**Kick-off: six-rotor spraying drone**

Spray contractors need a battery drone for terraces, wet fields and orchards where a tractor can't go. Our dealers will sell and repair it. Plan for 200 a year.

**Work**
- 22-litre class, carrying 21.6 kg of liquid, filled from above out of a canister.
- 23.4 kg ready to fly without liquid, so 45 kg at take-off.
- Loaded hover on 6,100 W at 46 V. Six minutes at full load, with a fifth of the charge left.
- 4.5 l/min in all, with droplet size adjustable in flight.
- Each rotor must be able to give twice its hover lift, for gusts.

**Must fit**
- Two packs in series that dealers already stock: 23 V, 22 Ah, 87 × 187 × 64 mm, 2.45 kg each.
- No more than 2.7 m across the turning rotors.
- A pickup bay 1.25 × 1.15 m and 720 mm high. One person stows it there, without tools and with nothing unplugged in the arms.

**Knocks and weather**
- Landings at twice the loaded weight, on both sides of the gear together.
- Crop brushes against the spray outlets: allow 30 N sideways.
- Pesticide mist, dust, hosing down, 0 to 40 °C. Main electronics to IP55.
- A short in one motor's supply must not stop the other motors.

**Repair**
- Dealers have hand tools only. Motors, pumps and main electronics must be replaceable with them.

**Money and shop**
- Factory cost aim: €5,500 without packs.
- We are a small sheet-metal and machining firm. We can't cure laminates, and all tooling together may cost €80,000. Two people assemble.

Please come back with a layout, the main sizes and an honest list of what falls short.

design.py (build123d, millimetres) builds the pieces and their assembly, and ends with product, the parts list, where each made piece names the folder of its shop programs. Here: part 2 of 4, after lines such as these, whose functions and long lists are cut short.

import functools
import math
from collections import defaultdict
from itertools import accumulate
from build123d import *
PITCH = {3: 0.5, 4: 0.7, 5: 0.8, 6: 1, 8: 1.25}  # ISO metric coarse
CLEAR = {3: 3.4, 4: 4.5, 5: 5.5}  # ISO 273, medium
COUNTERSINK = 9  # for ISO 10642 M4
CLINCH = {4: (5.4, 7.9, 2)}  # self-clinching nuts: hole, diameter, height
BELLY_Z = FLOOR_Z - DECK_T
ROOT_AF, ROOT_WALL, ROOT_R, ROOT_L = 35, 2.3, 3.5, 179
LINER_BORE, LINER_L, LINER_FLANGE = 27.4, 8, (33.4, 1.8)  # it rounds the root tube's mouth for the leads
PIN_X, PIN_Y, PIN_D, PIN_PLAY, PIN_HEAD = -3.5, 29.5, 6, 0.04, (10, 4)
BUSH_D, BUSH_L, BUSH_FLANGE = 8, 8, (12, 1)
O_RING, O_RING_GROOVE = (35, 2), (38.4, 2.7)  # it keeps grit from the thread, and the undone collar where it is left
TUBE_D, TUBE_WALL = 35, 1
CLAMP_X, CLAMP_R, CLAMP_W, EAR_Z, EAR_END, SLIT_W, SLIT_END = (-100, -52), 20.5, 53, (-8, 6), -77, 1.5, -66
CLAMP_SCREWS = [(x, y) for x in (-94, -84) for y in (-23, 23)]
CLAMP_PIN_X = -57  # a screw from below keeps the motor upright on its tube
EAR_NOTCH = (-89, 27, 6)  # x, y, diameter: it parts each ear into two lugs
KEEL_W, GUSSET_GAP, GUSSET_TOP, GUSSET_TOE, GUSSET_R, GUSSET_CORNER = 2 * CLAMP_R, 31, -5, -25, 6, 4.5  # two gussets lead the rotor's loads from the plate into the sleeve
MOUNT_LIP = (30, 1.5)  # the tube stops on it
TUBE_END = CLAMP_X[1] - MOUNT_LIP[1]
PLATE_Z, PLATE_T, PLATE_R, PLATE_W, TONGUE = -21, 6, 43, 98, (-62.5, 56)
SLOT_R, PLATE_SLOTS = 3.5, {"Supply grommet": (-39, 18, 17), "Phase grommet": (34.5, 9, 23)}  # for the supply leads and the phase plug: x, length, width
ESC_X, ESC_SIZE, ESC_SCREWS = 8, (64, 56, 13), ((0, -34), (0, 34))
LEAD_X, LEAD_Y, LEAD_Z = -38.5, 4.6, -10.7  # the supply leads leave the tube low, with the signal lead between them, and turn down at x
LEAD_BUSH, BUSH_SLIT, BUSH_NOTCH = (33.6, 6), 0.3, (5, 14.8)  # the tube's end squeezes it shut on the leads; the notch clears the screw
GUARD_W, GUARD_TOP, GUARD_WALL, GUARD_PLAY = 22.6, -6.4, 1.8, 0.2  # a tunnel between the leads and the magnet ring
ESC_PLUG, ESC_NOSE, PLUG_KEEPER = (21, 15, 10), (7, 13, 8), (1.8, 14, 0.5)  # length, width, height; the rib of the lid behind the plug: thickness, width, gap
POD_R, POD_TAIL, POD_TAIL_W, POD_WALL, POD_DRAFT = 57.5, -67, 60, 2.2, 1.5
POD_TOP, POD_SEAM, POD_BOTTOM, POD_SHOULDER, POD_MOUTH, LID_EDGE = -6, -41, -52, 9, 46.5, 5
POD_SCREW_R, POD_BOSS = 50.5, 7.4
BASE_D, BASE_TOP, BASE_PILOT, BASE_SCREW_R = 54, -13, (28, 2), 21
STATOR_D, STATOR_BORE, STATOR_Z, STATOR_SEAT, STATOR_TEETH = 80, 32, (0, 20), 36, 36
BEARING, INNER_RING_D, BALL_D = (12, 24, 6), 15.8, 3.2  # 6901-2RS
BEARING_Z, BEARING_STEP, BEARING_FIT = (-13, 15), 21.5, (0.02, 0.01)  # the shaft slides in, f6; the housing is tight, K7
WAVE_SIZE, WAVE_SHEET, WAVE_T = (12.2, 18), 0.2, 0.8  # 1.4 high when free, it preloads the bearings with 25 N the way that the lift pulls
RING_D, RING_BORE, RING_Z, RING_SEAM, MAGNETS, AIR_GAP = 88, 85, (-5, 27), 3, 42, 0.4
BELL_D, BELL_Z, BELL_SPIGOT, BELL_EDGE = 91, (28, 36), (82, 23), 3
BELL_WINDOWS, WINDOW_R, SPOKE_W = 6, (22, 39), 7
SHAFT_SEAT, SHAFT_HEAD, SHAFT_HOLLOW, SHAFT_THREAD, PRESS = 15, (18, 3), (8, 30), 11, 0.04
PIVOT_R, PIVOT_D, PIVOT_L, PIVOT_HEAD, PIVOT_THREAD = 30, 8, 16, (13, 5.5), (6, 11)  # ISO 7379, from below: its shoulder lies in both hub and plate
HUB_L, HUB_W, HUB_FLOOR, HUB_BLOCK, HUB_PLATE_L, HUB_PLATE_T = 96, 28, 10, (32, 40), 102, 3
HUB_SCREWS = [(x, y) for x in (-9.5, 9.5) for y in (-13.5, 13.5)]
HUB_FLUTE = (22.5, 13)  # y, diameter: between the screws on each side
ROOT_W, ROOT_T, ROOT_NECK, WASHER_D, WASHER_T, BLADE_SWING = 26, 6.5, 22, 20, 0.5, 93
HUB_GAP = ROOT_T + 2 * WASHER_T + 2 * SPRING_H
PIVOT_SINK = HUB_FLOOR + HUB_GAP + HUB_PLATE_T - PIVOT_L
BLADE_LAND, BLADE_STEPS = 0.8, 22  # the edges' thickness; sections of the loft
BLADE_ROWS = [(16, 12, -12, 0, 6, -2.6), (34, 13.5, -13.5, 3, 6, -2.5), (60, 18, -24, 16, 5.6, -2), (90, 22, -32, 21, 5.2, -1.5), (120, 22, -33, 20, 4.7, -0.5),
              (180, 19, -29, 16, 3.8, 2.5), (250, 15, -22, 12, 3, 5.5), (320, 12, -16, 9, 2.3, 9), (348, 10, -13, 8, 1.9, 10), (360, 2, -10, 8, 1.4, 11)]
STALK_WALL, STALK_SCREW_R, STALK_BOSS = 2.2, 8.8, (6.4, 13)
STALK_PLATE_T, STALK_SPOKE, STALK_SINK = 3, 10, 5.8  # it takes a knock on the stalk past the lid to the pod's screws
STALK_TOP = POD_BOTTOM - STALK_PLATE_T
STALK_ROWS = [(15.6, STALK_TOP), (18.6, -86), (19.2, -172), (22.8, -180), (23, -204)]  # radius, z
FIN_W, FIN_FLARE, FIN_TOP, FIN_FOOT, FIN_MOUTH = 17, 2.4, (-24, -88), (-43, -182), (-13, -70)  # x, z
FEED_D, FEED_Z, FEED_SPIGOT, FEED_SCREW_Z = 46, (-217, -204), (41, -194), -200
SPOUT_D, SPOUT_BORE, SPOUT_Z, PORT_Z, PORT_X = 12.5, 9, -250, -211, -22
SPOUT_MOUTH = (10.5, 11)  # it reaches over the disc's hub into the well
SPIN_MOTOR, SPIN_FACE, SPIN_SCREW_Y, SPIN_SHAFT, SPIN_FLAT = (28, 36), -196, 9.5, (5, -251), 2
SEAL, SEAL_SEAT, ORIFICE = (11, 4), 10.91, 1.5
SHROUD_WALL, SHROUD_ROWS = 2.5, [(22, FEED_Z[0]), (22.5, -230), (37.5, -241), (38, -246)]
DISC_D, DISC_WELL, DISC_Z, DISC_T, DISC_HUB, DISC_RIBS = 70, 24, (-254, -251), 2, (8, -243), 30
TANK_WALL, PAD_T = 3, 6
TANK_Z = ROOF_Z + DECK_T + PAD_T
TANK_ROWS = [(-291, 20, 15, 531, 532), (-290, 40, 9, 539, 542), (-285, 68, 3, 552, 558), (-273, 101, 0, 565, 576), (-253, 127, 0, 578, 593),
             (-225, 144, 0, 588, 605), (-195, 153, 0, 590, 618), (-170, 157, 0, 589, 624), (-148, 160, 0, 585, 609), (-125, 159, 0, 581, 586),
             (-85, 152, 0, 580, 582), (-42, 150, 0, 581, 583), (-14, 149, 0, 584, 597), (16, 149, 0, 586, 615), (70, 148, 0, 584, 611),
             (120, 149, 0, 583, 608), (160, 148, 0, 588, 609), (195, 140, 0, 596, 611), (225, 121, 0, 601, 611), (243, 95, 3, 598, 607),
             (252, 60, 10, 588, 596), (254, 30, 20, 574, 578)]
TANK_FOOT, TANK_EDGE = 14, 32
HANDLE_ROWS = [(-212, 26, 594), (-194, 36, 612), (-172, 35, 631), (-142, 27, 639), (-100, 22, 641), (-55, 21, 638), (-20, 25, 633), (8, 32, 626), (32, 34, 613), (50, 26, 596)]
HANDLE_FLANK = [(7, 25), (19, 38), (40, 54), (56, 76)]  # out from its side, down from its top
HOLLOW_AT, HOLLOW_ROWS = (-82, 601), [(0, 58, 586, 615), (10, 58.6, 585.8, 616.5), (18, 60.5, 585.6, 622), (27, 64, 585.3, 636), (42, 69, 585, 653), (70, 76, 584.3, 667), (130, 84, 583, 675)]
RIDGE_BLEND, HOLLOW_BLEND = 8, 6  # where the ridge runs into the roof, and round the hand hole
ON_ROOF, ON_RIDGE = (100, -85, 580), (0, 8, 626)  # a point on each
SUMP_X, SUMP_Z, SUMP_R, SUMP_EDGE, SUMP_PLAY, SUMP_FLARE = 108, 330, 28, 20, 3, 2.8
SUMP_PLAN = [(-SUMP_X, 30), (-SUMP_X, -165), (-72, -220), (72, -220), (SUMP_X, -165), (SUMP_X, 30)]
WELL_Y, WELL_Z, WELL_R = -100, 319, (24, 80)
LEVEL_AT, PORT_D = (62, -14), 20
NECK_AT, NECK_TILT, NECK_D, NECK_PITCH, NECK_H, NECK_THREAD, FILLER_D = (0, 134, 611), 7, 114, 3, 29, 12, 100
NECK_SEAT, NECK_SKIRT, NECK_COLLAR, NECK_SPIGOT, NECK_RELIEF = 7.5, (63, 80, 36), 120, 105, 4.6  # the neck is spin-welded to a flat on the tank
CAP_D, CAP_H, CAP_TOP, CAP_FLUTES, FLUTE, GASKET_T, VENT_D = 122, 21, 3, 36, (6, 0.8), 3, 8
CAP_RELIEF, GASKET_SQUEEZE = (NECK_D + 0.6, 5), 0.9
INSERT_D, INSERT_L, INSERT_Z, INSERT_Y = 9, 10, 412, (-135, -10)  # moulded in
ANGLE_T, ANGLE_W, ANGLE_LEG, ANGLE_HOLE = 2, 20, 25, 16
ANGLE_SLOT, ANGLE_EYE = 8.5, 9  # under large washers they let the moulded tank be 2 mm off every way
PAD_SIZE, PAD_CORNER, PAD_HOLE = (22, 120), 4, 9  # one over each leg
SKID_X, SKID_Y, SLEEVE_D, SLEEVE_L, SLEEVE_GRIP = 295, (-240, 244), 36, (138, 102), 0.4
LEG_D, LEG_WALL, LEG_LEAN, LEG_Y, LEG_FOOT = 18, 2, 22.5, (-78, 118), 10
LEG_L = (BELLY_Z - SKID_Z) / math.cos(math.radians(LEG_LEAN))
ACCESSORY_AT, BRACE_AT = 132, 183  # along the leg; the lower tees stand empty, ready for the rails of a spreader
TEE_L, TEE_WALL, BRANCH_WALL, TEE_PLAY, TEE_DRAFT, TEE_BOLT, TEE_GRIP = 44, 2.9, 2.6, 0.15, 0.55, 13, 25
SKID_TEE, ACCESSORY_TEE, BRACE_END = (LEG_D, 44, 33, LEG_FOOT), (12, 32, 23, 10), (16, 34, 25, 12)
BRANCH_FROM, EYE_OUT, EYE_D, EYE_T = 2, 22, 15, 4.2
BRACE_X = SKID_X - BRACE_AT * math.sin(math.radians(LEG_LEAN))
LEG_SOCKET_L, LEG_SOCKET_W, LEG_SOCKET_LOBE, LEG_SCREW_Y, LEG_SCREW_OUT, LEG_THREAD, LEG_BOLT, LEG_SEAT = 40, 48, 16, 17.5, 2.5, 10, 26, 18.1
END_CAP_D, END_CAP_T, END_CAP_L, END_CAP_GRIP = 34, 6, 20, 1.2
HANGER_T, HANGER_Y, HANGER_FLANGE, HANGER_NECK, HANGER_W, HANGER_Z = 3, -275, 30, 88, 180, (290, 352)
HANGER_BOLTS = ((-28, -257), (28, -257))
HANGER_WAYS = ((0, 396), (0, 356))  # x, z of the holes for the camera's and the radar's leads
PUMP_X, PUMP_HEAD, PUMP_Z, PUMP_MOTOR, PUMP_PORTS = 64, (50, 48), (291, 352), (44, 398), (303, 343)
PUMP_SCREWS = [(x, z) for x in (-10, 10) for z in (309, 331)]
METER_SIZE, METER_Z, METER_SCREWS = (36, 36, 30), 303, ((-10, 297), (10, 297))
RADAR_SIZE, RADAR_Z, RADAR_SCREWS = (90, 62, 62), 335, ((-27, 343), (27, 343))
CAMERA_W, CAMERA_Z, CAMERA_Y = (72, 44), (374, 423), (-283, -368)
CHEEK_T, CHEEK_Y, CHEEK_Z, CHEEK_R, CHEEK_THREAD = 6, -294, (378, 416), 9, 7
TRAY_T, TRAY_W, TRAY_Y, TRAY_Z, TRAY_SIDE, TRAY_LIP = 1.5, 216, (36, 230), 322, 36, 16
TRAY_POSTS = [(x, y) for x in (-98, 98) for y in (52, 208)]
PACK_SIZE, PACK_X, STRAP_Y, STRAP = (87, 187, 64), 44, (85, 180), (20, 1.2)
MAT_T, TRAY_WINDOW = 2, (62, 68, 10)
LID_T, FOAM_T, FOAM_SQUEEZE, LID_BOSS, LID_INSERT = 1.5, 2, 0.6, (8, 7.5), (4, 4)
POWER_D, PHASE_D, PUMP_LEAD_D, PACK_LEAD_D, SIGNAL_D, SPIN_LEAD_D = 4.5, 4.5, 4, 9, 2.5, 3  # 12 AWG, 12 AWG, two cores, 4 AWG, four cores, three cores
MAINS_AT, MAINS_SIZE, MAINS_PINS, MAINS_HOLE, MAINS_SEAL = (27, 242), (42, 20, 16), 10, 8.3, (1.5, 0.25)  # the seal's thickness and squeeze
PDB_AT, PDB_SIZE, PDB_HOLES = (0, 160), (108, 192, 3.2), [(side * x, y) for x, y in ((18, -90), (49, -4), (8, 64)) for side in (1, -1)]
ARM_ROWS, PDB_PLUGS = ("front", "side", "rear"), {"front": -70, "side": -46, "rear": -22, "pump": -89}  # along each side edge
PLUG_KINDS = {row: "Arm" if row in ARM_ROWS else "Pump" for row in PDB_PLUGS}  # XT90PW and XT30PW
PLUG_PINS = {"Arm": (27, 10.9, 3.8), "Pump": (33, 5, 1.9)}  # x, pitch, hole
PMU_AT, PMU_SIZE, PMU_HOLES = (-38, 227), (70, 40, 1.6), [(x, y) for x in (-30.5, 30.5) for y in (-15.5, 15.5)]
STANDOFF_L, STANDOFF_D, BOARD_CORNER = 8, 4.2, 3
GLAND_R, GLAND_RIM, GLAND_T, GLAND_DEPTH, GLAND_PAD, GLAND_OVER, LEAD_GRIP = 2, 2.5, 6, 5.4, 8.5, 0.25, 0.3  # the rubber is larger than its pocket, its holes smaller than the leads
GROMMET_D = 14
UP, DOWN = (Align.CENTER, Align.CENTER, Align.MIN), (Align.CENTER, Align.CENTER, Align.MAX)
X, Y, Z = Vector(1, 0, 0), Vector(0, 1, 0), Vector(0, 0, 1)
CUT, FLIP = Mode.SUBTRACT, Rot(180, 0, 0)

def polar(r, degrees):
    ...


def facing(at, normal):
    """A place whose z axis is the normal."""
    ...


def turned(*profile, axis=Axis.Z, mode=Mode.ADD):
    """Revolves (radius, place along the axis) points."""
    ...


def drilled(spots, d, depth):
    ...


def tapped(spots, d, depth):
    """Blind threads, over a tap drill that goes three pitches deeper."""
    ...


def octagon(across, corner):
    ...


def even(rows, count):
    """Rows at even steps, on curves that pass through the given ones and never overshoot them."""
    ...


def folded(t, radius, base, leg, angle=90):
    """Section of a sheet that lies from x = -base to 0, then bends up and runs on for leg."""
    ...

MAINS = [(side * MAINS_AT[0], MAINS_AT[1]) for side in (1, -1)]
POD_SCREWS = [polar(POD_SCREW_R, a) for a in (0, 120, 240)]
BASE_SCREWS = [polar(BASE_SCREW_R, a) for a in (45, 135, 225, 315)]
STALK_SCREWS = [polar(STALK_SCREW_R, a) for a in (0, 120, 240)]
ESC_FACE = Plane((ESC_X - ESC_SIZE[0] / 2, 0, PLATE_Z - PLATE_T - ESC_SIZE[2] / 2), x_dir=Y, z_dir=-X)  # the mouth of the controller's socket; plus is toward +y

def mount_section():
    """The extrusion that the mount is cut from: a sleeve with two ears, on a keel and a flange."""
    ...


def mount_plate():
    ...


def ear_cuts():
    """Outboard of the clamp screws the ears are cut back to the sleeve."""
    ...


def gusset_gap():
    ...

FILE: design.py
def make_motor_mount():
    low, bore = PLATE_Z - PLATE_T, TUBE_D / 2 + 0.05
    with BuildPart() as mount:
        extrude(Plane.YZ.offset(CLAMP_X[0]) * mount_section(), -CLAMP_X[0])
        with BuildSketch(Plane.XZ) as side:  # the sleeve's end runs down into the gussets, and they into the plate
            Polygon((CLAMP_X[1], CLAMP_W), (CLAMP_X[1], GUSSET_TOP), (GUSSET_TOE, PLATE_Z), (0, PLATE_Z), (0, CLAMP_W), align=None)
            fillet([v for v in side.vertices() if v.X < -1 and v.Y < 0], GUSSET_R)
        extrude(amount=PLATE_W, both=True, mode=CUT)
        extrude(Pos(0, 0, PLATE_Z) * gusset_gap(), CLAMP_W, mode=CUT)
        turned((0, CLAMP_X[0]), (bore + 0.5, CLAMP_X[0]), (bore, CLAMP_X[0] + 0.5), (bore, TUBE_END), (0, TUBE_END), axis=Axis.X, mode=CUT)
        with Locations((0, 0, PLATE_Z)):
            Box(-2 * CLAMP_X[0], PLATE_W, PLATE_T, align=DOWN, mode=CUT)
        extrude(Pos(0, 0, low) * mount_plate(), PLATE_T)
        extrude(ear_cuts(), -PLATE_Z / 2, both=True, mode=CUT)
        drilled([Pos(EAR_NOTCH[0], side * EAR_NOTCH[1], EAR_Z[1]) for side in (1, -1)], EAR_NOTCH[2], EAR_Z[1] - EAR_Z[0])
        with Locations((CLAMP_X[0], 0, 0)):
            Box(2 * (SLIT_END - CLAMP_X[0]), PLATE_W, SLIT_W, mode=CUT)
        drilled([Pos(x, y, EAR_Z[1]) for x, y in CLAMP_SCREWS], 3, EAR_Z[1] - EAR_Z[0])
        drilled([Pos(x, y, EAR_Z[1]) for x, y in CLAMP_SCREWS], CLEAR[3], EAR_Z[1])
        for spots, d, depth in ((POD_SCREWS, 3.8, PLATE_T), (ESC_SCREWS, 3, PLATE_T), ([(CLAMP_PIN_X, 0)], 4, 3 * PLATE_T)):
            drilled([Pos(x, y, low) * FLIP for x, y in spots], d, depth)
        with Locations(*[Pos(x, y, low) * FLIP for x, y in BASE_SCREWS]):
            CounterSinkHole(CLEAR[4] / 2, COUNTERSINK / 2, PLATE_T, 90)
    return mount.part


def make_lead_bush():
    """x lies across the arm and y up. It opens along its slit to take the three leads."""
    r = LEAD_BUSH[0] / 2
    with BuildPart() as bush:
        with BuildSketch():
            Circle(r)
            for x, d in ((-LEAD_Y, POWER_D), (0, SIGNAL_D), (LEAD_Y, POWER_D)):
                with Locations((x, LEAD_Z)):
                    Circle((d - LEAD_GRIP) / 2, mode=CUT)
            with Locations((-LEAD_Y, LEAD_Z)):
                Rectangle(2 * r, BUSH_SLIT, align=(Align.MIN, Align.CENTER), mode=CUT)
            with Locations((0, -BUSH_NOTCH[1])):
                RectangleRounded(BUSH_NOTCH[0], r, 0.5, align=(Align.CENTER, Align.MAX), mode=CUT)
        extrude(amount=LEAD_BUSH[1])
    return bush.part


def make_lead_guard():
    """Its disc sits in the mount's lip, its cheeks stand on the plate, and the motor's base keeps it from sliding out."""
    way = Pos(0, GUARD_TOP - GUARD_WALL) * RectangleRounded(GUARD_W - 2 * GUARD_WALL, MOUNT_LIP[0], 1, align=(Align.CENTER, Align.MAX), mode=Mode.PRIVATE)
    with BuildPart() as guard:
        with BuildSketch(Plane.YZ.offset(CLAMP_X[1])) as tunnel:
            with Locations((0, PLATE_Z)):
                Rectangle(GUARD_W, GUARD_TOP - PLATE_Z, align=(Align.CENTER, Align.MIN))
            fillet(tunnel.vertices().group_by(Axis.Y)[-1], GUARD_WALL + 1)
            add(way, mode=CUT)
        extrude(amount=-CLAMP_X[1] - BASE_D / 3, taper=0.5)
        Cylinder(BASE_D / 2 + GUARD_PLAY, -PLATE_Z, align=DOWN, mode=CUT)
        with BuildSketch(Plane.YZ.offset(CLAMP_X[1])):
            Circle((MOUNT_LIP[0] - GUARD_PLAY) / 2)
            add(way, mode=CUT)
        extrude(amount=-MOUNT_LIP[1])
    return guard.part


@functools.cache
def pod_body(end, edge, wall=0.0):
    """The pod from its seam to z = end: the motor's circle, drawn out into a tail under the clamp."""
    corner = Vector(POD_TAIL, POD_TAIL_W / 2)
    touch = polar(POD_R, math.degrees(math.atan2(corner.Y, corner.X) - math.acos(POD_R / corner.length)))
    with BuildPart() as pod:
        with BuildSketch(Plane.XY.offset(POD_SEAM)) as plan:
            with BuildLine():
                Polyline(touch, corner, (corner.X, -corner.Y), (touch[0], -touch[1]))
                ThreePointArc(touch, (POD_R, 0), (touch[0], -touch[1]))
            make_face()
            fillet(plan.vertices().group_by(Axis.X)[0], 12)
            if wall:
                offset(amount=-wall)
        way = 1 if end > POD_SEAM else -1
        extrude(amount=abs(end - POD_SEAM) - wall, dir=(0, 0, way))
        draft(pod.faces().filter_by(Axis.Z, reverse=True), Plane((0, 0, POD_SEAM), z_dir=(0, 0, way)), POD_DRAFT)
        fillet(pod.faces().sort_by(Axis.Z)[-1 if way > 0 else 0].edges(), edge - wall)
    return pod.part


@functools.cache
def pod_opening():
    """The shell's mouth for the motor and its notch for the clamp."""
    with BuildPart() as opening:
        with Locations((0, 0, POD_TOP - POD_WALL - 0.5)):
            Cone(POD_MOUTH, POD_MOUTH + 0.2, 6, align=UP)
        with BuildSketch(Plane.YZ.offset(-30)):
            half, low = CLAMP_R + 0.5, POD_SEAM - 1
            Polygon((-half, low), (half, low), (half + 0.8, 0), (-half - 0.8, 0), align=None)
        extrude(amount=POD_TAIL + 20)
    return opening.part


def make_pod_shell():
    with BuildPart() as shell:
        with Locations(*[Pos(x, y, PLATE_Z) for x, y in POD_SCREWS]):
            Cone(POD_BOSS / 2 - 0.3, POD_BOSS / 2, POD_TOP - PLATE_Z, align=UP)
        with PolarLocations(POD_SCREW_R + 4, 3), Locations(Pos(0, 0, PLATE_Z + 1) * Rot(90, 0, 0)):
            Wedge(6, POD_TOP - PLATE_Z, 1.2, 0, -0.2, 6, 1.4, align=(Align.CENTER, Align.MIN, Align.CENTER))
        add(pod_body(POD_TOP, POD_SHOULDER, POD_WALL / 2), mode=Mode.INTERSECT)
        add(pod_body(POD_TOP, POD_SHOULDER) - pod_body(POD_TOP, POD_SHOULDER, POD_WALL))
        add(pod_opening(), mode=CUT)
        with Locations(*[Pos(x, y, PLATE_Z) for x, y in POD_SCREWS]):
            Cone(1.45, 1.33, 12, align=UP, mode=CUT)
    return shell.part


def lid_screw_hole():
    with BuildPart() as hole:
        turned((0, POD_BOTTOM), (2.1, POD_BOTTOM), (1.85, PLATE_Z - PLATE_T), (0, PLATE_Z - PLATE_T))
    return hole.part


def make_pod_lid():
    top, floor = PLATE_Z - PLATE_T, POD_BOTTOM + POD_WALL
    with BuildPart() as lid:
        with BuildSketch(Plane.XY.offset(POD_SEAM)):  # a tongue closes the shell's notch under the sleeve
            with Locations((POD_TAIL + POD_WALL / 2, 0)):
                Rectangle(POD_WALL, 2 * CLAMP_R + 0.6)
        extrude(amount=PLATE_Z - POD_SEAM - 0.3, taper=1)
        add(pod_body(POD_BOTTOM, LID_EDGE))
        add(pod_body(POD_BOTTOM, LID_EDGE, POD_WALL), mode=CUT)
        with Locations(*[Pos(x, y, floor - 1) for x, y in POD_SCREWS]):
            Cone(POD_BOSS / 2, POD_BOSS / 2 - 0.3, top - floor + 1, align=UP)
        with Locations(*POD_SCREWS):
            add(lid_screw_hole(), mode=CUT)
        with BuildSketch(Plane.XY.offset(floor)):  # a rib keeps the controller's plug in
            with Locations((ESC_FACE.origin.X - ESC_PLUG[0] - PLUG_KEEPER[2], 0)):
                Rectangle(*PLUG_KEEPER[:2], align=(Align.MAX, Align.CENTER))
        extrude(amount=ESC_FACE.origin.Z - floor, taper=0.5)
        with BuildSketch(Plane.XY.offset(POD_BOTTOM)):  # air and water that come in round the motor leave between the controller's fins
            with Locations((ESC_X, 0)):
                RectangleRounded(ESC_SIZE[0] + 4, ESC_SIZE[1] + 2, 6)
        extrude(amount=POD_WALL, mode=CUT)
    return lid.part


# ======== Motor
BASE_END = BEARING_Z[1] + BEARING[2]


def make_motor_base():
    bore, step, pilot, foot = (BEARING[1] - BEARING_FIT[1]) / 2, BEARING_STEP / 2, BASE_PILOT[0] / 2, PLATE_Z - BASE_PILOT[1]
    seat, low = STATOR_BORE / 2 - 0.03, BEARING_Z[0] + BEARING[2]
    with BuildPart() as base:
        turned((bore + 0.5, foot), (pilot - 0.5, foot), (pilot, foot + 0.5), (pilot, PLATE_Z), (BASE_D / 2, PLATE_Z), (BASE_D / 2, BASE_TOP),
               (STATOR_SEAT / 2, BASE_TOP), (STATOR_SEAT / 2, STATOR_Z[0]), (seat, STATOR_Z[0]), (seat, BASE_END - 0.5), (seat - 0.5, BASE_END),
               (bore + 0.5, BASE_END), (bore, BASE_END - 0.5), (bore, BEARING_Z[1]), (step, BEARING_Z[1]), (step, low), (bore, low), (bore, foot + 0.5))
        drilled([Pos(x, y, BASE_TOP) for x, y in BASE_SCREWS], 4, BASE_TOP - PLATE_Z)
    return base.part


SHAFT_TOP, SHAFT_END = BELL_Z[1] + SHAFT_HEAD[1], BEARING_Z[0]


def make_motor_shaft():
    r, seat, head, shoulder = (BEARING[0] - BEARING_FIT[0]) / 2, (SHAFT_SEAT + PRESS) / 2, SHAFT_HEAD[0] / 2 - 0.03, BASE_END + WAVE_T
    with BuildPart() as shaft:
        turned((0, SHAFT_END), (r - 0.5, SHAFT_END), (r, SHAFT_END + 0.5), (r, shoulder), (seat - 0.2, shoulder), (seat, shoulder + 1), (seat, BELL_Z[1]),
               (head, BELL_Z[1]), (head, SHAFT_TOP - 0.5), (head - 0.5, SHAFT_TOP), (0, SHAFT_TOP))
        drilled([Pos(0, 0, SHAFT_TOP)], *SHAFT_HOLLOW)
        tapped([facing((0, 0, SHAFT_END), (0, 0, -1))], 5, SHAFT_THREAD)
    return shaft.part


def bell_windows():
    with BuildSketch() as windows:
        Circle(WINDOW_R[1])
        Circle(WINDOW_R[0], mode=CUT)
        with PolarLocations(WINDOW_R[0], BELL_WINDOWS):
            Rectangle(2 * WINDOW_R[0], SPOKE_W, mode=CUT)
        fillet(windows.vertices(), 4.5)
    return windows.sketch


def make_motor_bell():
    spigot, bore = RING_BORE / 2 - 0.03, SHAFT_SEAT / 2
    with BuildPart() as bell:
        turned((bore, BELL_Z[0]), (BELL_SPIGOT[0] / 2, BELL_Z[0]), (BELL_SPIGOT[0] / 2, BELL_SPIGOT[1]), (spigot - 0.5, BELL_SPIGOT[1]), (spigot, BELL_SPIGOT[1] + 0.5),
               (spigot, RING_Z[1]), (BELL_D / 2, RING_Z[1]), (BELL_D / 2, BELL_Z[1]), (bore + 0.6, BELL_Z[1]), (bore, BELL_Z[1] - 0.6))
        fillet(bell.faces().sort_by(Axis.Z)[-1].outer_wire().edges(), BELL_EDGE)
        extrude(Pos(0, 0, BELL_Z[0]) * bell_windows(), BELL_Z[1] - BELL_Z[0], mode=CUT)
        drilled([Pos(x, y, BELL_Z[1]) for x, y in HUB_SCREWS], 4, BELL_Z[1] - BELL_Z[0])
    return bell.part


# ======== Propeller
def make_propeller_hub():
    with BuildPart() as hub:
        with BuildSketch() as plan:
            SlotOverall(HUB_L, HUB_W)
            RectangleRounded(*HUB_BLOCK, 1)
            fillet([v for v in plan.vertices() if abs(abs(v.X) - HUB_BLOCK[0] / 2) < 0.01 and abs(v.Y) < HUB_W / 2 + 0.01], 4.5)
        extrude(amount=HUB_FLOOR)
        with BuildSketch(Plane.XY.offset(HUB_FLOOR)):
            RectangleRounded(*HUB_BLOCK, 1)
        extrude(amount=HUB_GAP)
        top = HUB_FLOOR + HUB_GAP
        drilled([Pos(0, 0, top)], SHAFT_HEAD[0], top)
        drilled([Pos(0, side * HUB_FLUTE[0], top) for side in (1, -1)], HUB_FLUTE[1], top)
        drilled([Pos(x, y, top) for x, y in HUB_SCREWS], CLEAR[4], top)
        with Locations(*[Pos(x, 0) * FLIP for x in (-PIVOT_R, PIVOT_R)]):
            CounterBoreHole(PIVOT_D / 2, PIVOT_HEAD[0] / 2 + 0.5, PIVOT_SINK, HUB_FLOOR)
    return hub.part


def hub_plate_blank():
    with BuildSketch() as blank:
        SlotOverall(HUB_PLATE_L, HUB_W - 4)
        RectangleRounded(*HUB_BLOCK, 4)
        Circle(7, mode=CUT)
        with Locations(*HUB_SCREWS):
            Circle(CLEAR[4] / 2, mode=CUT)
    return blank.sketch


def make_hub_plate():
    with BuildPart() as plate:
        extrude(hub_plate_blank(), HUB_PLATE_T)
        drilled([Pos(x, 0, HUB_PLATE_T) for x in (-PIVOT_R, PIVOT_R)], PIVOT_D + 0.1, HUB_PLATE_T)
    return plate.part


def chord(row, spin):
    """Leading and trailing edge of a blade's section."""
    x, lead, trail, pitch, _, rise = row
    return [Vector(x, spin * y, rise + y * math.tan(math.radians(pitch))) for y in (lead, trail)]


def blade(spin):
    """A flat-bottomed aerofoil of carbon laminate on a flat root."""
    stations, sections = (0, 0.03, 0.1, 0.2, 0.33, 0.5, 0.7, 0.87, 1), []
    hump = (0, 0.33, 0.67, 0.92, 1, 0.9, 0.6, 0.28, 0)
    for row in even(BLADE_ROWS, BLADE_STEPS):
        (lead, trail), land = chord(row, spin), Vector(0, 0, BLADE_LAND / 2)
        back = [lead + (trail - lead) * s + land + Vector(0, 0, (row[4] - BLADE_LAND) * h) for s, h in zip(stations, hump)]
        sections.append(Wire([Edge.make_spline(back, parameters=[s ** 0.7 for s in stations]),
                              *Wire.make_polygon([back[-1], trail - land, lead - land, back[0]], close=False).edges()]))
    with BuildPart() as wing:
        with BuildSketch():
            Circle(ROOT_W / 2)
            Rectangle(ROOT_NECK, ROOT_W, align=(Align.MIN, Align.CENTER))
        extrude(amount=ROOT_T / 2, both=True)
        add(Solid.make_loft(sections))
        drilled([Pos(0, 0, ROOT_T / 2)], PIVOT_D + 0.04, ROOT_T)
    return wing.part


def make_anticlockwise_blade():
    return blade(1)


def make_clockwise_blade():
    return blade(-1)


# ======== Atomiser
@functools.cache
def stalk_body(wall=0.0):
    """A column that widens down to the motor's socket, with a fin on its inboard side for the hose. With wall: the room inside."""
    with BuildPart() as body:
        rows = [(r - wall, z - wall * (k == 0) - wall * 0.3 * (k in (2, 3))) for k, (r, z) in enumerate(STALK_ROWS)]
        turned((0, rows[0][1]), *rows, (0, rows[-1][1]))
        with BuildPart():
            for (x, z), widen in ((FIN_TOP, 0), (FIN_FOOT, FIN_FLARE)):
                with BuildSketch(Plane.XY.offset(z)):
                    with Locations(((x + wall) / 2 + 2, 0)):
                        SlotOverall(-x - wall + 4, FIN_W + widen - 2 * wall)
            loft()
        if wall:  # the fin's room runs on down through the socket's wall, behind the elbow
            with BuildSketch(Plane.XY.offset(FIN_FOOT[1])):
                with Locations(((FIN_FOOT[0] + wall) / 2 + 2, 0)):
                    SlotOverall(-FIN_FOOT[0] - wall + 4, FIN_W + FIN_FLARE - 2 * wall)
            extrude(amount=FIN_FOOT[1] - STALK_ROWS[-1][1], dir=(0, 0, -1), taper=-1)
    return body.part


def stalk_pilot():
    with BuildPart() as hole:
        turned((0, STALK_TOP), (1.25, STALK_TOP), (1.1, STALK_TOP - STALK_BOSS[1] + 1.5), (0, STALK_TOP - STALK_BOSS[1] + 1.5))
    return hole.part


def make_atomiser_stalk():
    with BuildPart() as stalk:
        add(stalk_body())
        add(stalk_body(STALK_WALL), mode=CUT)
        with BuildSketch(Plane.XZ):
            Polygon((FIN_MOUTH[0], FIN_TOP[1]), FIN_MOUTH, (-30, FIN_MOUTH[1]), (-30, FIN_TOP[1]), align=None)
        extrude(amount=20, both=True, mode=CUT)
        with Locations(*[Pos(x, y, STALK_TOP) for x, y in STALK_SCREWS]):
            Cone(STALK_BOSS[0] / 2 - 0.25, STALK_BOSS[0] / 2, STALK_BOSS[1], align=DOWN)
        with BuildSketch(Plane.XY.offset(STALK_TOP - 1)):  # webs tie the bosses to the wall
            with PolarLocations(STALK_SCREW_R + 4.4, len(STALK_SCREWS)):
                Rectangle(4.4, 1.5)
        extrude(amount=STALK_BOSS[1] - 2, dir=(0, 0, -1), taper=1)
        with Locations(*STALK_SCREWS):
            add(stalk_pilot(), mode=CUT)
        drilled([facing((0, 24, FEED_SCREW_Z), (0, 1, 0))], CLEAR[3], 48)
    return stalk.part


def stalk_plate_blank():
    """Three spokes, which leave the speed controller's fins in the open."""
    with BuildSketch() as blank:
        Circle(STALK_ROWS[0][0])
        with PolarLocations(POD_SCREW_R / 2, len(POD_SCREWS)):
            SlotCenterToCenter(POD_SCREW_R, STALK_SPOKE)
        fillet([v for v in blank.vertices() if math.hypot(v.X, v.Y) < POD_SCREW_R / 2], 8)
        with Locations(*POD_SCREWS):
            Circle(3.9 / 2, mode=CUT)
    return blank.sketch


def make_stalk_plate():
    with BuildPart() as plate:
        extrude(stalk_plate_blank(), STALK_PLATE_T)
        with Locations(*[(x, y, STALK_PLATE_T) for x, y in STALK_SCREWS]):
            CounterSinkHole(3.2 / 2, STALK_SINK / 2, STALK_PLATE_T, 90)
    return plate.part


def make_feed_body():
    r, spigot, seat, seal = FEED_D / 2, FEED_SPIGOT[0] / 2, SPIN_MOTOR[0] / 2 + 0.1, SPIN_FACE - SEAL[1]
    with BuildPart() as body:
        turned((SPOUT_BORE / 2, SPOUT_Z), (SPOUT_D / 2, SPOUT_Z), (SPOUT_D / 2, FEED_Z[0]), (r, FEED_Z[0]), (r, FEED_Z[1]), (spigot, FEED_Z[1]),
               (spigot, FEED_SPIGOT[1] - 0.8), (spigot - 0.8, FEED_SPIGOT[1]), (seat + 0.5, FEED_SPIGOT[1]), (seat, FEED_SPIGOT[1] - 0.5), (seat, SPIN_FACE),
               (SEAL_SEAT / 2, SPIN_FACE), (SEAL_SEAT / 2, seal), (SPOUT_BORE / 2, seal))
        drilled([Pos(0, 0, SPOUT_Z) * FLIP], *SPOUT_MOUTH)
        port = facing((PORT_X, 0, PORT_Z), (-1, 0, 0))
        drilled([port * Pos(0, 0, 2)], 10, 2)
        drilled([port], 5, 6)
        drilled([port], 5 - PITCH[5], -PORT_X)
        drilled([Pos(0, y, SPIN_FACE) for y in (-SPIN_SCREW_Y, SPIN_SCREW_Y)], CLEAR[3], SPIN_FACE - FEED_Z[0])
        for side in (1, -1):
            drilled([facing((0, side * spigot, FEED_SCREW_Z), (0, side, 0))], 3, 5)
            drilled([facing((0, side * spigot, FEED_SCREW_Z), (0, side, 0))], 3 - PITCH[3], 6.5)
    return body.part


def shroud_body(wall=0.0):
    with BuildPart() as body:
        rows = [(r - wall, z - wall * drop) for (r, z), drop in zip(SHROUD_ROWS, (1, 0.5, 0.5, 0))]
        turned((0, rows[0][1]), *rows, (0, rows[-1][1]))
        fillet([e for e in body.edges().filter_by(GeomType.CIRCLE) if rows[-1][1] + 0.1 < e.center().Z < rows[0][1] - 0.1], 3)
    return body.part


def make_atomiser_shroud():
    with BuildPart() as shroud:
        add(shroud_body())
        add(shroud_body(SHROUD_WALL), mode=CUT)
        drilled([Pos(0, 0, FEED_Z[0])], SPOUT_D + 0.3, SHROUD_WALL)
        drilled([Pos(0, y, FEED_Z[0]) for y in (-SPIN_SCREW_Y, SPIN_SCREW_Y)], CLEAR[3], SHROUD_WALL)
    return shroud.part


def make_spray_disc():
    """The liquid falls into the well and leaves between the ribs."""
    r, well, hub = DISC_D / 2, DISC_WELL / 2, DISC_HUB[0] / 2
    with BuildPart() as disc:
        turned((0, DISC_Z[0]), (well, DISC_Z[0]), (well + 6, DISC_Z[1]), (r, DISC_Z[1]), (r, DISC_Z[1] + DISC_T), (well + 5.5, DISC_Z[1] + DISC_T),
               (well - 0.5, DISC_Z[0] + DISC_T), (hub, DISC_Z[0] + DISC_T), (hub - 0.2, DISC_HUB[1]), (0, DISC_HUB[1]))
        with Locations((0, 0, DISC_Z[1] + DISC_T)), PolarLocations((r + well + 6) / 2, DISC_RIBS):
            Box(r - well - 7, 1.2, 1.5, align=UP)
        with BuildSketch(Plane.XY.offset(SPIN_SHAFT[1])):
            Circle(SPIN_SHAFT[0] / 2 + 0.02)
            split(bisect_by=Plane.YZ.offset(SPIN_FLAT + 0.02), keep=Keep.BOTTOM)
        extrude(amount=DISC_HUB[1] - SPIN_SHAFT[1], taper=-0.6, mode=CUT)
        drilled([Pos(0, 0, SPIN_SHAFT[1])], 3.2, 3)
    return disc.part


# ======== Tank
NECK = Pos(*NECK_AT) * Rot(-NECK_TILT, 0, 0)
INSERTS = [facing((side * SUMP_X, y, INSERT_Z), (side, 0, 0)) for side in (1, -1) for y in INSERT_Y]
TANK_PORTS = [facing((0, WELL_Y, WELL_Z), (0, 0, -1)), facing((*LEVEL_AT, SUMP_Z), (0, 0, -1))]


def tank_section(y, half, lift, shoulder, crown):
    """Points from one foot over the crown to the other: rounded foot, upright side, rounded shoulder, bell-shaped roof."""
    low = TANK_Z + lift
    foot, edge = min(TANK_FOOT, 0.4 * half, 0.3 * (shoulder - low)), min(TANK_EDGE, 0.5 * half, 0.45 * (shoulder - low))
    side = [(half - foot + x, low + foot + z) for x, z in (polar(foot, a) for a in (-90, -60, -30, 0))]
    side += [(half, low + foot + (shoulder - edge - low - foot) * f) for f in (0.25, 0.6)]
    roof = [(half - edge + x, shoulder - edge + z) for x, z in (polar(edge, a) for a in (0, 22.5, 45, 67.5, 90))]
    roof += [((half - edge) * f, shoulder) for f in (0.85, 0.66, 0.44, 0.22)]
    side += [(x, z + (crown - shoulder) * math.cos(math.pi / 2 * x / half) ** 2) for x, z in roof]
    return [Vector(x, y, z) for x, z in (*side, (0, crown), *((-x, z) for x, z in reversed(side)))]


def handle_section(y, half, top):
    side = [*((half + out, top - down) for out, down in reversed(HANDLE_FLANK)), *((half * x, top - 16 + 16 * z) for x, z in (polar(1, a) for a in (20, 40, 57, 74)))]
    return [Vector(x, y, z) for x, z in (*side, (0, top), *((-x, z) for x, z in reversed(side)))]


def sunk(sections, depth):
    """The sections' points, moved square to the surface through them."""
    last, moved = len(sections) - 1, []
    for i, ring in enumerate(sections):
        before, after = sections[max(i - 1, 0)], sections[min(i + 1, last)]
        moved.append([p + ((ring[(k + 1) % len(ring)] - p).normalized() + (p - ring[k - 1]).normalized()).cross(after[k] - before[k]).normalized() * depth for k, p in enumerate(ring)])
    return moved


def hand_hole(wall):
    (y, z), half = HOLLOW_AT, even(HOLLOW_ROWS, 16)
    rows = [*((-x, *rest) for x, *rest in reversed(half[1:])), *half]
    sections = [[Vector(x, y + length * u, z + v * (roof - z if v > 0 else z - floor)) for u, v in (polar(1, 15 * k + 90) for k in range(24))] for x, length, floor, roof in rows]
    return Solid.make_loft([Wire([Edge.make_spline(ring, periodic=True, parameters=list(range(25)))]) for ring in sunk(sections, wall)])


def lofted(sections, wall):
    """A solid along y through sections that are closed by a flat underside. With wall: the room inside."""
    if wall:
        ends, sections = (sections[0][0].Y + wall, sections[-1][0].Y - wall), sunk(sections, wall)
        for k, y in zip((0, -1), ends):
            sections[k] = [Vector(p.X, y, p.Z) for p in sections[k]]
    middle = sections[len(sections) // 2]
    knots = [0, *accumulate((b - a).length ** 0.7 for a, b in zip(middle, middle[1:]))]
    return Solid.make_loft([Wire([Edge.make_spline(ring, parameters=knots), Edge.make_line(ring[-1], ring[0])]) for ring in sections])


@functools.cache
def tank_body(wall=0.0):
    """The tank's outside; with wall, the room for the liquid."""
    with BuildPart() as sump:
        with BuildSketch(Plane.XY.offset(SUMP_Z + wall)) as plan:
            Polygon(*SUMP_PLAN, align=None)
            fillet(plan.vertices(), SUMP_R)
            if wall:
                offset(amount=-wall)
        extrude(amount=TANK_Z + 30 - SUMP_Z)
        fillet(sump.edges().group_by(Axis.Z)[0], SUMP_EDGE - wall)
        extrude(Pos(0, 0, TANK_Z - SUMP_FLARE - SUMP_Z - 0.6 * wall) * plan.sketch, 8, taper=-45)
        with Locations((0, WELL_Y, WELL_Z + wall)):
            Cone(WELL_R[0] - wall / 6, WELL_R[1] - wall / 6, SUMP_Z + 1 - WELL_Z, align=UP)
    with BuildPart() as pocket:
        Cylinder(INSERT_D / 2 + wall, 2 * (INSERT_L + wall))
        if wall:
            fillet(pocket.edges().filter_by(GeomType.CIRCLE), wall)
    with BuildPart() as body:
        add(lofted([tank_section(*row) for row in even(TANK_ROWS, 56)], wall))
        add(lofted([handle_section(*row) for row in even(HANDLE_ROWS, 20)], wall))
        add(hand_hole(wall), mode=CUT)
        add(sump.part)
        with Locations(NECK * Pos(0, 0, NECK_SEAT - wall)):
            top, foot, high = NECK_SKIRT
            inward = wall * math.tan(math.atan2(high, foot - top) / 2)
            Cone(foot - inward, top - inward, high, align=DOWN)
        with Locations(*INSERTS):
            add(pocket.part, mode=CUT)
    return body.part

def blend_handle(tank, wall=0.0):
    """On the outer skin or, with wall, on the inner one."""
    skin = lambda x, y, z: min((f for f in tank.faces() if f.geom_type == GeomType.BSPLINE), key=lambda f: f.distance_to((x, y, z - wall)))
    roof, ridge = skin(*ON_ROOF), skin(*ON_RIDGE)
    fillet([e for e in ridge.edges() if e in roof.edges()], RIDGE_BLEND)
    fillet([e for e in skin(0, HOLLOW_AT[0], HOLLOW_ROWS[0][2]).edges() if abs(e.center().X) > 1], HOLLOW_BLEND - wall)


def tank_outside():
    with BuildPart() as body:
        add(tank_body())
        blend_handle(body)
    return body.part


def make_tank():
    with BuildPart() as tank:
        add(tank_body())
        add(tank_body(TANK_WALL), mode=CUT)
        drilled([NECK * Pos(0, 0, NECK_SEAT + 1)], NECK_SPIGOT, 2 * TANK_WALL)
        drilled([port * Pos(0, 0, 1) for port in TANK_PORTS], PORT_D, 2 * TANK_WALL)
        for wall in (0, TANK_WALL):
            blend_handle(tank, wall)
    return tank.part


def make_filler_neck():
    bore, spigot, collar, r, root = FILLER_D / 2, NECK_SPIGOT / 2 - 0.1, NECK_COLLAR / 2, NECK_D / 2, NECK_H - NECK_THREAD
    with BuildPart() as neck:
        turned((bore, NECK_SEAT - TANK_WALL), (spigot, NECK_SEAT - TANK_WALL), (spigot, NECK_SEAT), (collar, NECK_SEAT), (collar, root - NECK_RELIEF), (r - 2, root - NECK_RELIEF),
               (r - 2, root), (r, root), (r, NECK_H - 1.5), (r - 1.5, NECK_H), (bore, NECK_H))
    return neck.part


def cap_flutes():
    return [polar(CAP_D / 2 + FLUTE[0] / 2 - FLUTE[1], 360 * k / CAP_FLUTES) for k in range(CAP_FLUTES)]


def make_filler_cap():
    """z = 0 is the seat of its gasket."""
    r, low, thread, relief = CAP_D / 2, CAP_TOP - CAP_H, NECK_D / 2, CAP_RELIEF[0] / 2
    with BuildPart() as cap:
        turned((VENT_D / 2, CAP_TOP), (r, CAP_TOP), (r, low), (thread + 1, low), (thread, low + 1), (thread, -CAP_RELIEF[1]), (relief, -CAP_RELIEF[1]), (relief, 0), (VENT_D / 2, 0))
        fillet(cap.faces().sort_by(Axis.Z)[-1].outer_wire().edges(), 2.5)
        drilled([Pos(*at, CAP_TOP) for at in cap_flutes()], FLUTE[0], CAP_H - 3)
    return cap.part


def make_cap_gasket():
    with BuildPart() as gasket:
        Cylinder(CAP_RELIEF[0] / 2 + 0.04, GASKET_T, align=UP)
        drilled([Pos(0, 0, GASKET_T)], FILLER_D, GASKET_T)
    return gasket.part


def make_tank_pad():
    with BuildPart() as pad:
        with BuildSketch():
            RectangleRounded(*PAD_SIZE, PAD_CORNER)
            Circle(PAD_HOLE / 2, mode=CUT)
        extrude(amount=PAD_T)
    return pad.part


def make_tank_bracket():
    """Its foot lies on z = 0; the leg's outer face is x = 2 thicknesses."""
    flat, edge = ANGLE_LEG - 2 * ANGLE_T, 2 * ANGLE_T
    with BuildPart() as angle:
        extrude(folded(ANGLE_T, ANGLE_T, flat, flat), ANGLE_W / 2, both=True)
        with BuildSketch():
            with Locations((edge - ANGLE_HOLE, 0)):
                SlotOverall(ANGLE_SLOT, CLEAR[4])
        extrude(amount=ANGLE_T, mode=CUT)
        drilled([facing((edge, 0, BELLY_Z - INSERT_Z), X)], ANGLE_EYE, ANGLE_T)
    return angle.part


# ======== Landing gear
def gear_tube(d, wall, ends, holes, mitre=0):
    """Along z; holes: place and direction of each cross bolt."""
    with BuildPart() as tube:
        with BuildSketch(Plane.XY.offset(ends[0])):
            Circle(d / 2)
            Circle(d / 2 - wall, mode=CUT)
        extrude(amount=ends[1] - ends[0] + d)
        split(bisect_by=Plane(Pos(0, 0, ends[1]) * Rot(0, mitre, 0)), keep=Keep.BOTTOM)
        drilled([facing(Vector(way) * (d / 2) + (0, 0, z), way) for z, way in holes], CLEAR[3], d)
    return tube.part


BRACE_HALF = BRACE_X - EYE_OUT
# diameter, wall, ends, cross holes, mitre of the upper end
LEG = (LEG_D, LEG_WALL, (LEG_FOOT, LEG_L), [(SKID_TEE[2], X), (ACCESSORY_AT - TEE_BOLT, X), (BRACE_AT - TEE_BOLT, Y), (LEG_L - LEG_BOLT, X)], LEG_LEAN)
SKID = (LEG_D, LEG_WALL, SKID_Y, [(y - TEE_BOLT, X) for y in LEG_Y], 0)
BRACE = (BRACE_END[0], 1, (BRACE_END[3] - BRACE_HALF, BRACE_HALF - BRACE_END[3]), [(side * (BRACE_HALF - BRACE_END[2]), X) for side in (1, -1)], 0)


def make_leg():
    return gear_tube(*LEG)


def make_skid():
    return gear_tube(*SKID)


def make_brace():
    return gear_tube(*BRACE)


def cored_bore(d, start, end):
    """Along x: it holds a tube at start, and opens toward end."""
    r = (d + TEE_PLAY) / 2
    with BuildPart() as core:
        turned((0, start), (r, start), (r + abs(end - start) * math.tan(math.radians(TEE_DRAFT)), end), (0, end), axis=Axis.X)
    return core.part


def grip(d):
    """Over the bolt's bosses on a tube of that diameter."""
    return TEE_GRIP - LEG_D + d


def bossed_tube(d, start, end, bolt, wall=TEE_WALL, closed=False):
    """The outside of a socket along x."""
    r = (d + TEE_PLAY) / 2 + wall
    with BuildPart() as tube:
        turned((0, start - 0.5 * closed), (r, start + 0.5 * closed), (r, end), (0, end), axis=Axis.X)
        with Locations(Pos(bolt, 0), Pos(bolt, 0) * FLIP):
            Cone(4.4, 4, grip(d) / 2, align=UP)
    return tube.part


def bore_sleeve():
    add([cored_bore(LEG_D, 0, side * TEE_L / 2) for side in (1, -1)], mode=CUT)
    drilled([Pos(-TEE_BOLT, 0, TEE_GRIP)], CLEAR[3], 2 * TEE_GRIP)


def eye(length):
    """A flat eye round the origin that runs on along x."""
    with BuildSketch() as plan:
        Circle(EYE_D / 2)
        Rectangle(length, EYE_D, align=(Align.MIN, Align.CENTER))
    with BuildPart() as lug:
        extrude(plan.sketch, EYE_T, taper=1)
        drilled([Pos(0, 0, EYE_T)], CLEAR[3], EYE_T)
    return lug.part


def tee(branch):
    """It sits on an 18 mm tube along x; the branch runs along y."""
    d, reach, bolt, _ = branch
    with BuildPart() as fitting:
        add(bossed_tube(LEG_D, -TEE_L / 2, TEE_L / 2, -TEE_BOLT))
        add(Rot(0, 0, 90) * bossed_tube(d, 0, reach, bolt, BRANCH_WALL))
        bore_sleeve()
        add(Rot(0, 0, 90) * cored_bore(d, BRANCH_FROM, reach), mode=CUT)
        drilled([Pos(0, bolt, TEE_GRIP)], CLEAR[3], 2 * TEE_GRIP)
    return fitting.part


def make_skid_tee():
    return tee(SKID_TEE)


def make_accessory_tee():
    return tee(ACCESSORY_TEE)


BRACE_EYE = Rot(0, 0, 90 - LEG_LEAN) * Pos(EYE_OUT, 0)  # on the clamp; x runs along the brace


def make_brace_clamp():
    with BuildPart() as clamp:
        add(bossed_tube(LEG_D, -TEE_L / 2, TEE_L / 2, -TEE_BOLT))
        add(BRACE_EYE * Rot(0, 180, 0) * eye(EYE_OUT))
        bore_sleeve()
    return clamp.part


def make_brace_end():
    d, reach, bolt, floor = BRACE_END
    with BuildPart() as end:
        add(bossed_tube(d, floor - 3.2, reach, bolt, BRANCH_WALL, closed=True))
        add(eye(floor - 1))
        add(cored_bore(d, floor, reach), mode=CUT)
        drilled([Pos(bolt, 0, TEE_GRIP)], CLEAR[3], 2 * TEE_GRIP)
    return end.part


def leg_socket_section(bore=LEG_SEAT):
    with BuildSketch() as section:
        add(octagon(TEE_GRIP, 3))
        RectangleRounded(LEG_SOCKET_LOBE, LEG_SOCKET_W, 3)
        Circle(bore / 2, mode=CUT)
    return section.sketch


LEG_MITRE = Rot(0, LEG_LEAN, 0)  # the face that lies under the deck


def make_leg_socket():
    """A length of extrusion along the leg; its origin is the middle of the mitre."""
    with BuildPart() as socket:
        extrude(Pos(0, 0, -LEG_SOCKET_L) * leg_socket_section(), LEG_SOCKET_L + 10)
        chamfer(socket.faces().sort_by(Axis.Z)[0].inner_wires()[0].edges(), 0.5)
        split(bisect_by=Plane(LEG_MITRE), keep=Keep.BOTTOM)
        tapped([LEG_MITRE * Pos(LEG_SCREW_OUT, y) for y in (-LEG_SCREW_Y, LEG_SCREW_Y)], 5, LEG_THREAD)
        drilled([facing((TEE_GRIP / 2, 0, -LEG_BOLT), X)], CLEAR[3], TEE_GRIP)
    return socket.part


def sleeve(length):
    with BuildPart() as foam:
        Cylinder(SLEEVE_D / 2, length, align=UP)
        drilled([Pos(0, 0, length)], LEG_D - SLEEVE_GRIP, length)
    return foam.part


def make_front_sleeve():
    return sleeve(SLEEVE_L[0])


def make_rear_sleeve():
    return sleeve(SLEEVE_L[1])


def make_skid_cap():
    """Its shank is pressed into the skid, which ends on z = 0."""
    r, shank = END_CAP_D / 2, (LEG_D + END_CAP_GRIP) / 2 - LEG_WALL
    with BuildPart() as cap:
        turned((0, END_CAP_T), (r - 0.2, END_CAP_T), (r, 0), (shank, 0), (shank, 2 - END_CAP_L), (shank - 0.9, -END_CAP_L), (0, -END_CAP_L))
        fillet(cap.faces().sort_by(Axis.Z)[-1].edges(), 4)
        turned((0, END_CAP_T - 2.5), (shank - 3.3, END_CAP_T - 2.5), (shank - 3, -END_CAP_L), (0, -END_CAP_L), mode=CUT)
        turned((shank + 1.6, 0), (shank + 1.8, END_CAP_T - 2.5), (r - 3.5, END_CAP_T - 2.5), (r - 2.4, 0), mode=CUT)
    return cap.part


# ======== Brackets
HANGER = Plane((0, HANGER_Y, BELLY_Z - 2 * HANGER_T), x_dir=(0, 0, 1), z_dir=(0, 1, 0)).location  # the plate's front face is its z = 0
CHEEK_X = (CAMERA_W[0] + CHEEK_T) / 2
CHEEK_SCREWS = [(side * CHEEK_X, z) for side in (1, -1) for z in (CHEEK_Z[0] + 8, CHEEK_Z[1] - 8)]


def make_pump_bracket():
    top = BELLY_Z - 2 * HANGER_T
    on_plate = lambda spots: [Pos(z - top, x, HANGER_T) for x, z in spots]
    with BuildPart() as bracket:
        extrude(folded(HANGER_T, HANGER_T, top - HANGER_Z[1], HANGER_FLANGE - 2 * HANGER_T), HANGER_NECK / 2, both=True)
        with BuildSketch():
            with Locations((sum(HANGER_Z) / 2 - top, 0)):
                RectangleRounded(HANGER_Z[1] - HANGER_Z[0], HANGER_W, 8)
        extrude(amount=HANGER_T)
        pumps = [(side * PUMP_X + x, z) for side in (1, -1) for x, z in PUMP_SCREWS]
        drilled(on_plate([*pumps, *METER_SCREWS, *RADAR_SCREWS, *CHEEK_SCREWS]), CLEAR[3], HANGER_T)
        drilled(on_plate(HANGER_WAYS), GROMMET_D, HANGER_T)
        drilled([facing((2 * HANGER_T, x, y - HANGER_Y), X) for x, y in HANGER_BOLTS], CLEAR[4], HANGER_T)
    return bracket.part


def cheek_blank():
    """x points forward from the pump bracket, y up from the middle."""
    reach, high = HANGER_Y - CHEEK_Y, CHEEK_Z[1] - CHEEK_Z[0]
    with BuildSketch() as blank:
        Rectangle(reach, high, align=(Align.MIN, Align.CENTER))
        with Locations((reach, high / 2), (reach, -high / 2)):
            Circle(CHEEK_R)
    return blank.sketch


def make_camera_cheek():
    reach, high = HANGER_Y - CHEEK_Y, CHEEK_Z[1] - CHEEK_Z[0]
    with BuildPart() as cheek:
        extrude(cheek_blank(), CHEEK_T)
        drilled([Pos(reach, y, CHEEK_T) for y in (-high / 2, high / 2)], CLEAR[3], CHEEK_T)
        tapped([facing((0, z - sum(CHEEK_Z) / 2, CHEEK_T / 2), (-1, 0, 0)) for _, z in CHEEK_SCREWS[:2]], 3, CHEEK_THREAD)
    return cheek.part


PACK_Y = sum(TRAY_Y) / 2
STRAP_X = PACK_X + PACK_SIZE[0] / 2
TRAY_WINDOWS = [(side * PACK_X, PACK_Y + y) for side in (1, -1) for y in (-42, 42)]
TRAY_BEND = 2 * TRAY_T
# where a bend begins, its half width, the floor behind it, the height of its flange
TRAY_HALF = (TRAY_W / 2 - TRAY_BEND, (TRAY_Y[1] - TRAY_Y[0]) / 2 - TRAY_BEND)
TRAY_FOLDS = [(Pos(0, sum(TRAY_Y) / 2) * Rot(0, 0, turn) * Pos(floor, 0), half, floor, high)
              for turns, half, floor, high in (((0, 180), TRAY_HALF[1], TRAY_HALF[0], TRAY_SIDE), ((-90, 90), STRAP_X, TRAY_HALF[1], TRAY_LIP)) for turn in turns]


def make_battery_tray():
    """Its underside is z = 0; two sides are folded up, and a lip before and behind the packs."""
    with BuildPart() as tray:
        for at, half, floor, high in TRAY_FOLDS:
            extrude(at * folded(TRAY_T, TRAY_T, floor, high - TRAY_BEND), half, both=True)
        with BuildSketch():
            with Locations(*TRAY_WINDOWS):
                RectangleRounded(*TRAY_WINDOW)
            with Locations(*[(side * (STRAP_X + STRAP[1] / 2), y) for side in (1, -1) for y in STRAP_Y]):
                SlotOverall(STRAP[0] + 5, 4, rotation=90)
            with Locations(*TRAY_POSTS):
                Circle(CLEAR[4] / 2)
        extrude(amount=TRAY_T, mode=CUT)
    return tray.part


def make_battery_mat():
    """It keeps the pouches off the metal and from sliding."""
    with BuildPart() as mat:
        with BuildSketch():
            with Locations((0, PACK_Y)):
                RectangleRounded(2 * STRAP_X - 6, PACK_SIZE[1] - 2, 6)
            with Locations(*TRAY_WINDOWS):
                RectangleRounded(*TRAY_WINDOW, mode=CUT)
        extrude(amount=MAT_T)
    return mat.part


# ======== Boards
def bare_board(size, *holes):
    """holes: the places and the diameter of each kind."""
    with BuildPart() as board:
        with BuildSketch():
            RectangleRounded(*size[:2], BOARD_CORNER)
            for spots, d in holes:
                with Locations(*spots):
                    Circle(d / 2, mode=CUT)
        extrude(amount=size[2])
    return board.part


def make_distribution_board():
    pins = [([(side * x, PDB_PLUGS[row] + pole * pitch / 2) for side in (1, -1) for pole in (1, -1)], d) for row, kind in PLUG_KINDS.items() for x, pitch, d in [PLUG_PINS[kind]]]
    mains = [(x + pole * MAINS_PINS, y - PDB_AT[1]) for x, y in MAINS for pole in (1, -1)]
    return bare_board(PDB_SIZE, (PDB_HOLES, 3.2), *pins, (mains, MAINS_HOLE))


def make_power_module():
    return bare_board(PMU_SIZE, (PMU_HOLES, 3.2))


# ======== Standard parts
def hex_socket(across, top, depth):
    with BuildSketch(Plane.XY.offset(top)) as key:
        RegularPolygon(across / 2, 6, major_radius=False)
    extrude(key.sketch, -depth, mode=CUT)


def make_button_screw(d, length):
    r, high, tip = 0.95 * d, 0.55 * d, 0.12 * d
    with BuildPart() as screw:
        with BuildSketch(Plane.XZ):
            with BuildLine():
                Polyline((0.39 * d, high), (0, high), (0, -length), (d / 2 - tip, -length), (d / 2, tip - length), (d / 2, 0), (r, 0), (r, 0.15 * high))
                RadiusArc((0.39 * d, high), (r, 0.15 * high), 1.1 * d)
            make_face()
        revolve(axis=Axis.Z)
        hex_socket({3: 2, 4: 2.5, 5: 3}[d], high, 0.6 * high)
    return screw.part


def make_countersunk_screw(d, length):
    with BuildPart() as screw:
        turned((0, 0), (1.12 * d, 0), (d / 2, -0.62 * d), (d / 2, 0.4 - length), (d / 2 - 0.4, -length), (0, -length))
        hex_socket(2.5, 0, 1.76)
    return screw.part


def make_tapping_screw(d, length):
    r, high = 0.945 * d, 0.83 * d
    with BuildPart() as screw:
        turned((0, high), (0.65 * r, high), (r, 0.58 * high), (r, 0), (d / 2, 0), (d / 2, 0.8 * d - length), (0.1 * d, -length), (0, -length))
        with Locations(Pos(0, 0, high), Pos(0, 0, high) * Rot(0, 0, 90)):
            Box(r, 0.2 * d, 0.5 * high, align=DOWN, mode=CUT)
    return screw.part


def make_nut(d, across, high, collar=0.0):
    with BuildPart() as nut:
        with BuildSketch():
            RegularPolygon(across / 2, 6, major_radius=False)
        extrude(amount=high)
        if collar:
            with Locations((0, 0, high)):
                Cone(0.47 * across, 0.4 * across, collar, align=UP)
        drilled([Pos(0, 0, high + collar)], d, high + collar)
    return nut.part


def make_ring(bore, outside, high):
    with BuildPart() as ring:
        Cylinder(outside / 2, high, align=UP)
        drilled([Pos(0, 0, high)], bore, high)
    return ring.part


def ball_row(play=0.0, mode=Mode.ADD):
    with Locations((0, 0, BEARING[2] / 2)):
        Torus(sum(BEARING[:2]) / 4, BALL_D / 2 + play, mode=mode)


def make_bearing_outer_ring():
    r, w, lip = BEARING[1] / 2, BEARING[2], INNER_RING_D / 2 + 0.05
    with BuildPart() as ring:
        turned((r - 1.6, 0), (r, 0), (r, w), (r - 1.6, w), (r - 1.6, w - 0.3), (lip, w - 0.3), (lip, 0.3), (r - 1.6, 0.3))
        ball_row()
    return ring.part


def make_bearing_inner_ring():
    with BuildPart() as ring:
        add(make_ring(BEARING[0], INNER_RING_D, BEARING[2]))
        ball_row(0.02, CUT)
    return ring.part


def make_pivot_screw():
    """ISO 7379; z = 0 is the end of its shoulder."""
    r, head, thread, top = PIVOT_D / 2 - 0.015, PIVOT_HEAD[0] / 2, PIVOT_THREAD[0] / 2, PIVOT_L + PIVOT_HEAD[1]
    with BuildPart() as screw:
        turned((0, -PIVOT_THREAD[1]), (thread - 0.6, -PIVOT_THREAD[1]), (thread, 0.6 - PIVOT_THREAD[1]), (thread, -2.6), (2.3, -2.6), (2.3, 0), (r - 0.2, 0), (r, 0.2), (r, PIVOT_L),
               (head, PIVOT_L), (head, top - 0.5), (head - 0.5, top), (0, top))
        hex_socket(4, top, 3.3)
    return screw.part


def make_conical_washer(bore, outside, t, high):
    """At the height that it is pressed to; its rim stands on z = 0."""
    with BuildPart() as washer:
        turned((outside / 2, 0), (outside / 2, t), (bore / 2, high), (bore / 2, high - t))
    return washer.part


def make_clinch_nut(d):
    hole, across, high = CLINCH[d]
    with BuildPart() as nut:
        turned((d / 2, -0.9), (hole / 2, -0.9), (hole / 2, 0), (across / 2, 0), (across / 2, high), (d / 2, high))
    return nut.part


def make_lid_insert():
    with BuildPart() as insert:
        Cylinder(LID_INSERT[0] / 2, LID_INSERT[1], align=DOWN)
        drilled([Location()], 3, LID_INSERT[1])
    return insert.part


def make_stalk_screw():
    """ISO 7050."""
    with BuildPart() as screw:
        turned((0, 0), (STALK_SINK / 2, 0), (1.45, 1.45 - STALK_SINK / 2), (1.45, -10.7), (0.3, -13), (0, -13))
        with Locations(Location(), Rot(0, 0, 90)):
            Box(2.8, 0.6, 1.2, align=DOWN, mode=CUT)
    return screw.part


def make_collar_ring():
    with BuildPart() as ring:
        Torus(sum(O_RING) / 2, O_RING[1] / 2)
    return ring.part


def make_tube_liner():
    """Its flange lies on z = 0."""
    bore, shank, flange, t = LINER_BORE / 2, ROOT_AF / 2 - ROOT_WALL - 0.1, LINER_FLANGE[0] / 2, LINER_FLANGE[1]
    with BuildPart() as liner:
        turned((bore, t), (flange, t), (flange, 0), (shank, 0), (shank, 0.5 - LINER_L), (shank - 0.5, -LINER_L), (bore, -LINER_L))
        fillet(liner.faces().sort_by(Axis.Z)[-1].inner_wires()[0].edges(), 2.5)
    return liner.part


def make_wave_washer():
    """Three waves, at the height that it is pressed to."""
    wave = (WAVE_T - WAVE_SHEET) / 2
    rims = [Edge.make_spline([(*polar(r, a), wave + wave * math.cos(math.radians(3 * a))) for a in range(0, 360, 10)], periodic=True) for r in (d / 2 for d in WAVE_SIZE)]
    with BuildPart() as washer:
        extrude(Face.make_surface_from_curves(*rims), WAVE_SHEET, dir=Z)
    return washer.part


def make_hinge_bush():
    r, flange, t = BUSH_D / 2, BUSH_FLANGE[0] / 2, BUSH_FLANGE[1]
    with BuildPart() as bush:
        turned((PIN_D / 2, t), (flange, t), (flange, 0), (r, 0), (r, t - BUSH_L + 0.5), (r - 0.3, t - BUSH_L), (PIN_D / 2, t - BUSH_L))
    return bush.part


def make_grommet(hole, bore, panel):
    r = hole / 2
    with BuildPart() as grommet:
        turned((bore / 2, 2), (r + 1.5, 2), (r + 2, 0), (r, 0), (r, -panel), (r + 1.2, -panel), (r - 0.5, -panel - 2), (bore / 2, -panel - 2))
    return grommet.part


def make_tube_grommet(hole):
    """As it sits in the underside of an arm tube along x."""
    r, out, inside = hole / 2, TUBE_D / 2, TUBE_D / 2 - TUBE_WALL
    with BuildPart() as grommet:
        Cylinder(r + 1.5, TUBE_D, align=DOWN)
        turned((inside - 1, -hole), (out + 1.2, -hole), (out + 1.2, hole), (inside - 1, hole), axis=Axis.X, mode=Mode.INTERSECT)
        with BuildPart(mode=CUT):
            turned((inside, -hole), (out, -hole), (out, hole), (inside, hole), axis=Axis.X)
            Cylinder(r, TUBE_D, align=DOWN, mode=CUT)
        Cylinder(r - 1, TUBE_D, align=DOWN, mode=CUT)
    return grommet.part


def make_slot_grommet(length, width, panel=PLATE_T, t=0.8):
    """It lines a slot of a plate whose top is z = 0."""
    with BuildPart() as grommet:
        for by, top, high, mode in ((0, 0, panel, Mode.ADD), (0.8, 1, 1, Mode.ADD), (0.8, -panel, 1, Mode.ADD), (-t, 1, panel + 2, CUT)):
            with BuildSketch(Plane.XY.offset(top)):
                RectangleRounded(length + 2 * by, width + 2 * by, SLOT_R + by)
            extrude(amount=-high, mode=mode)
    return grommet.part
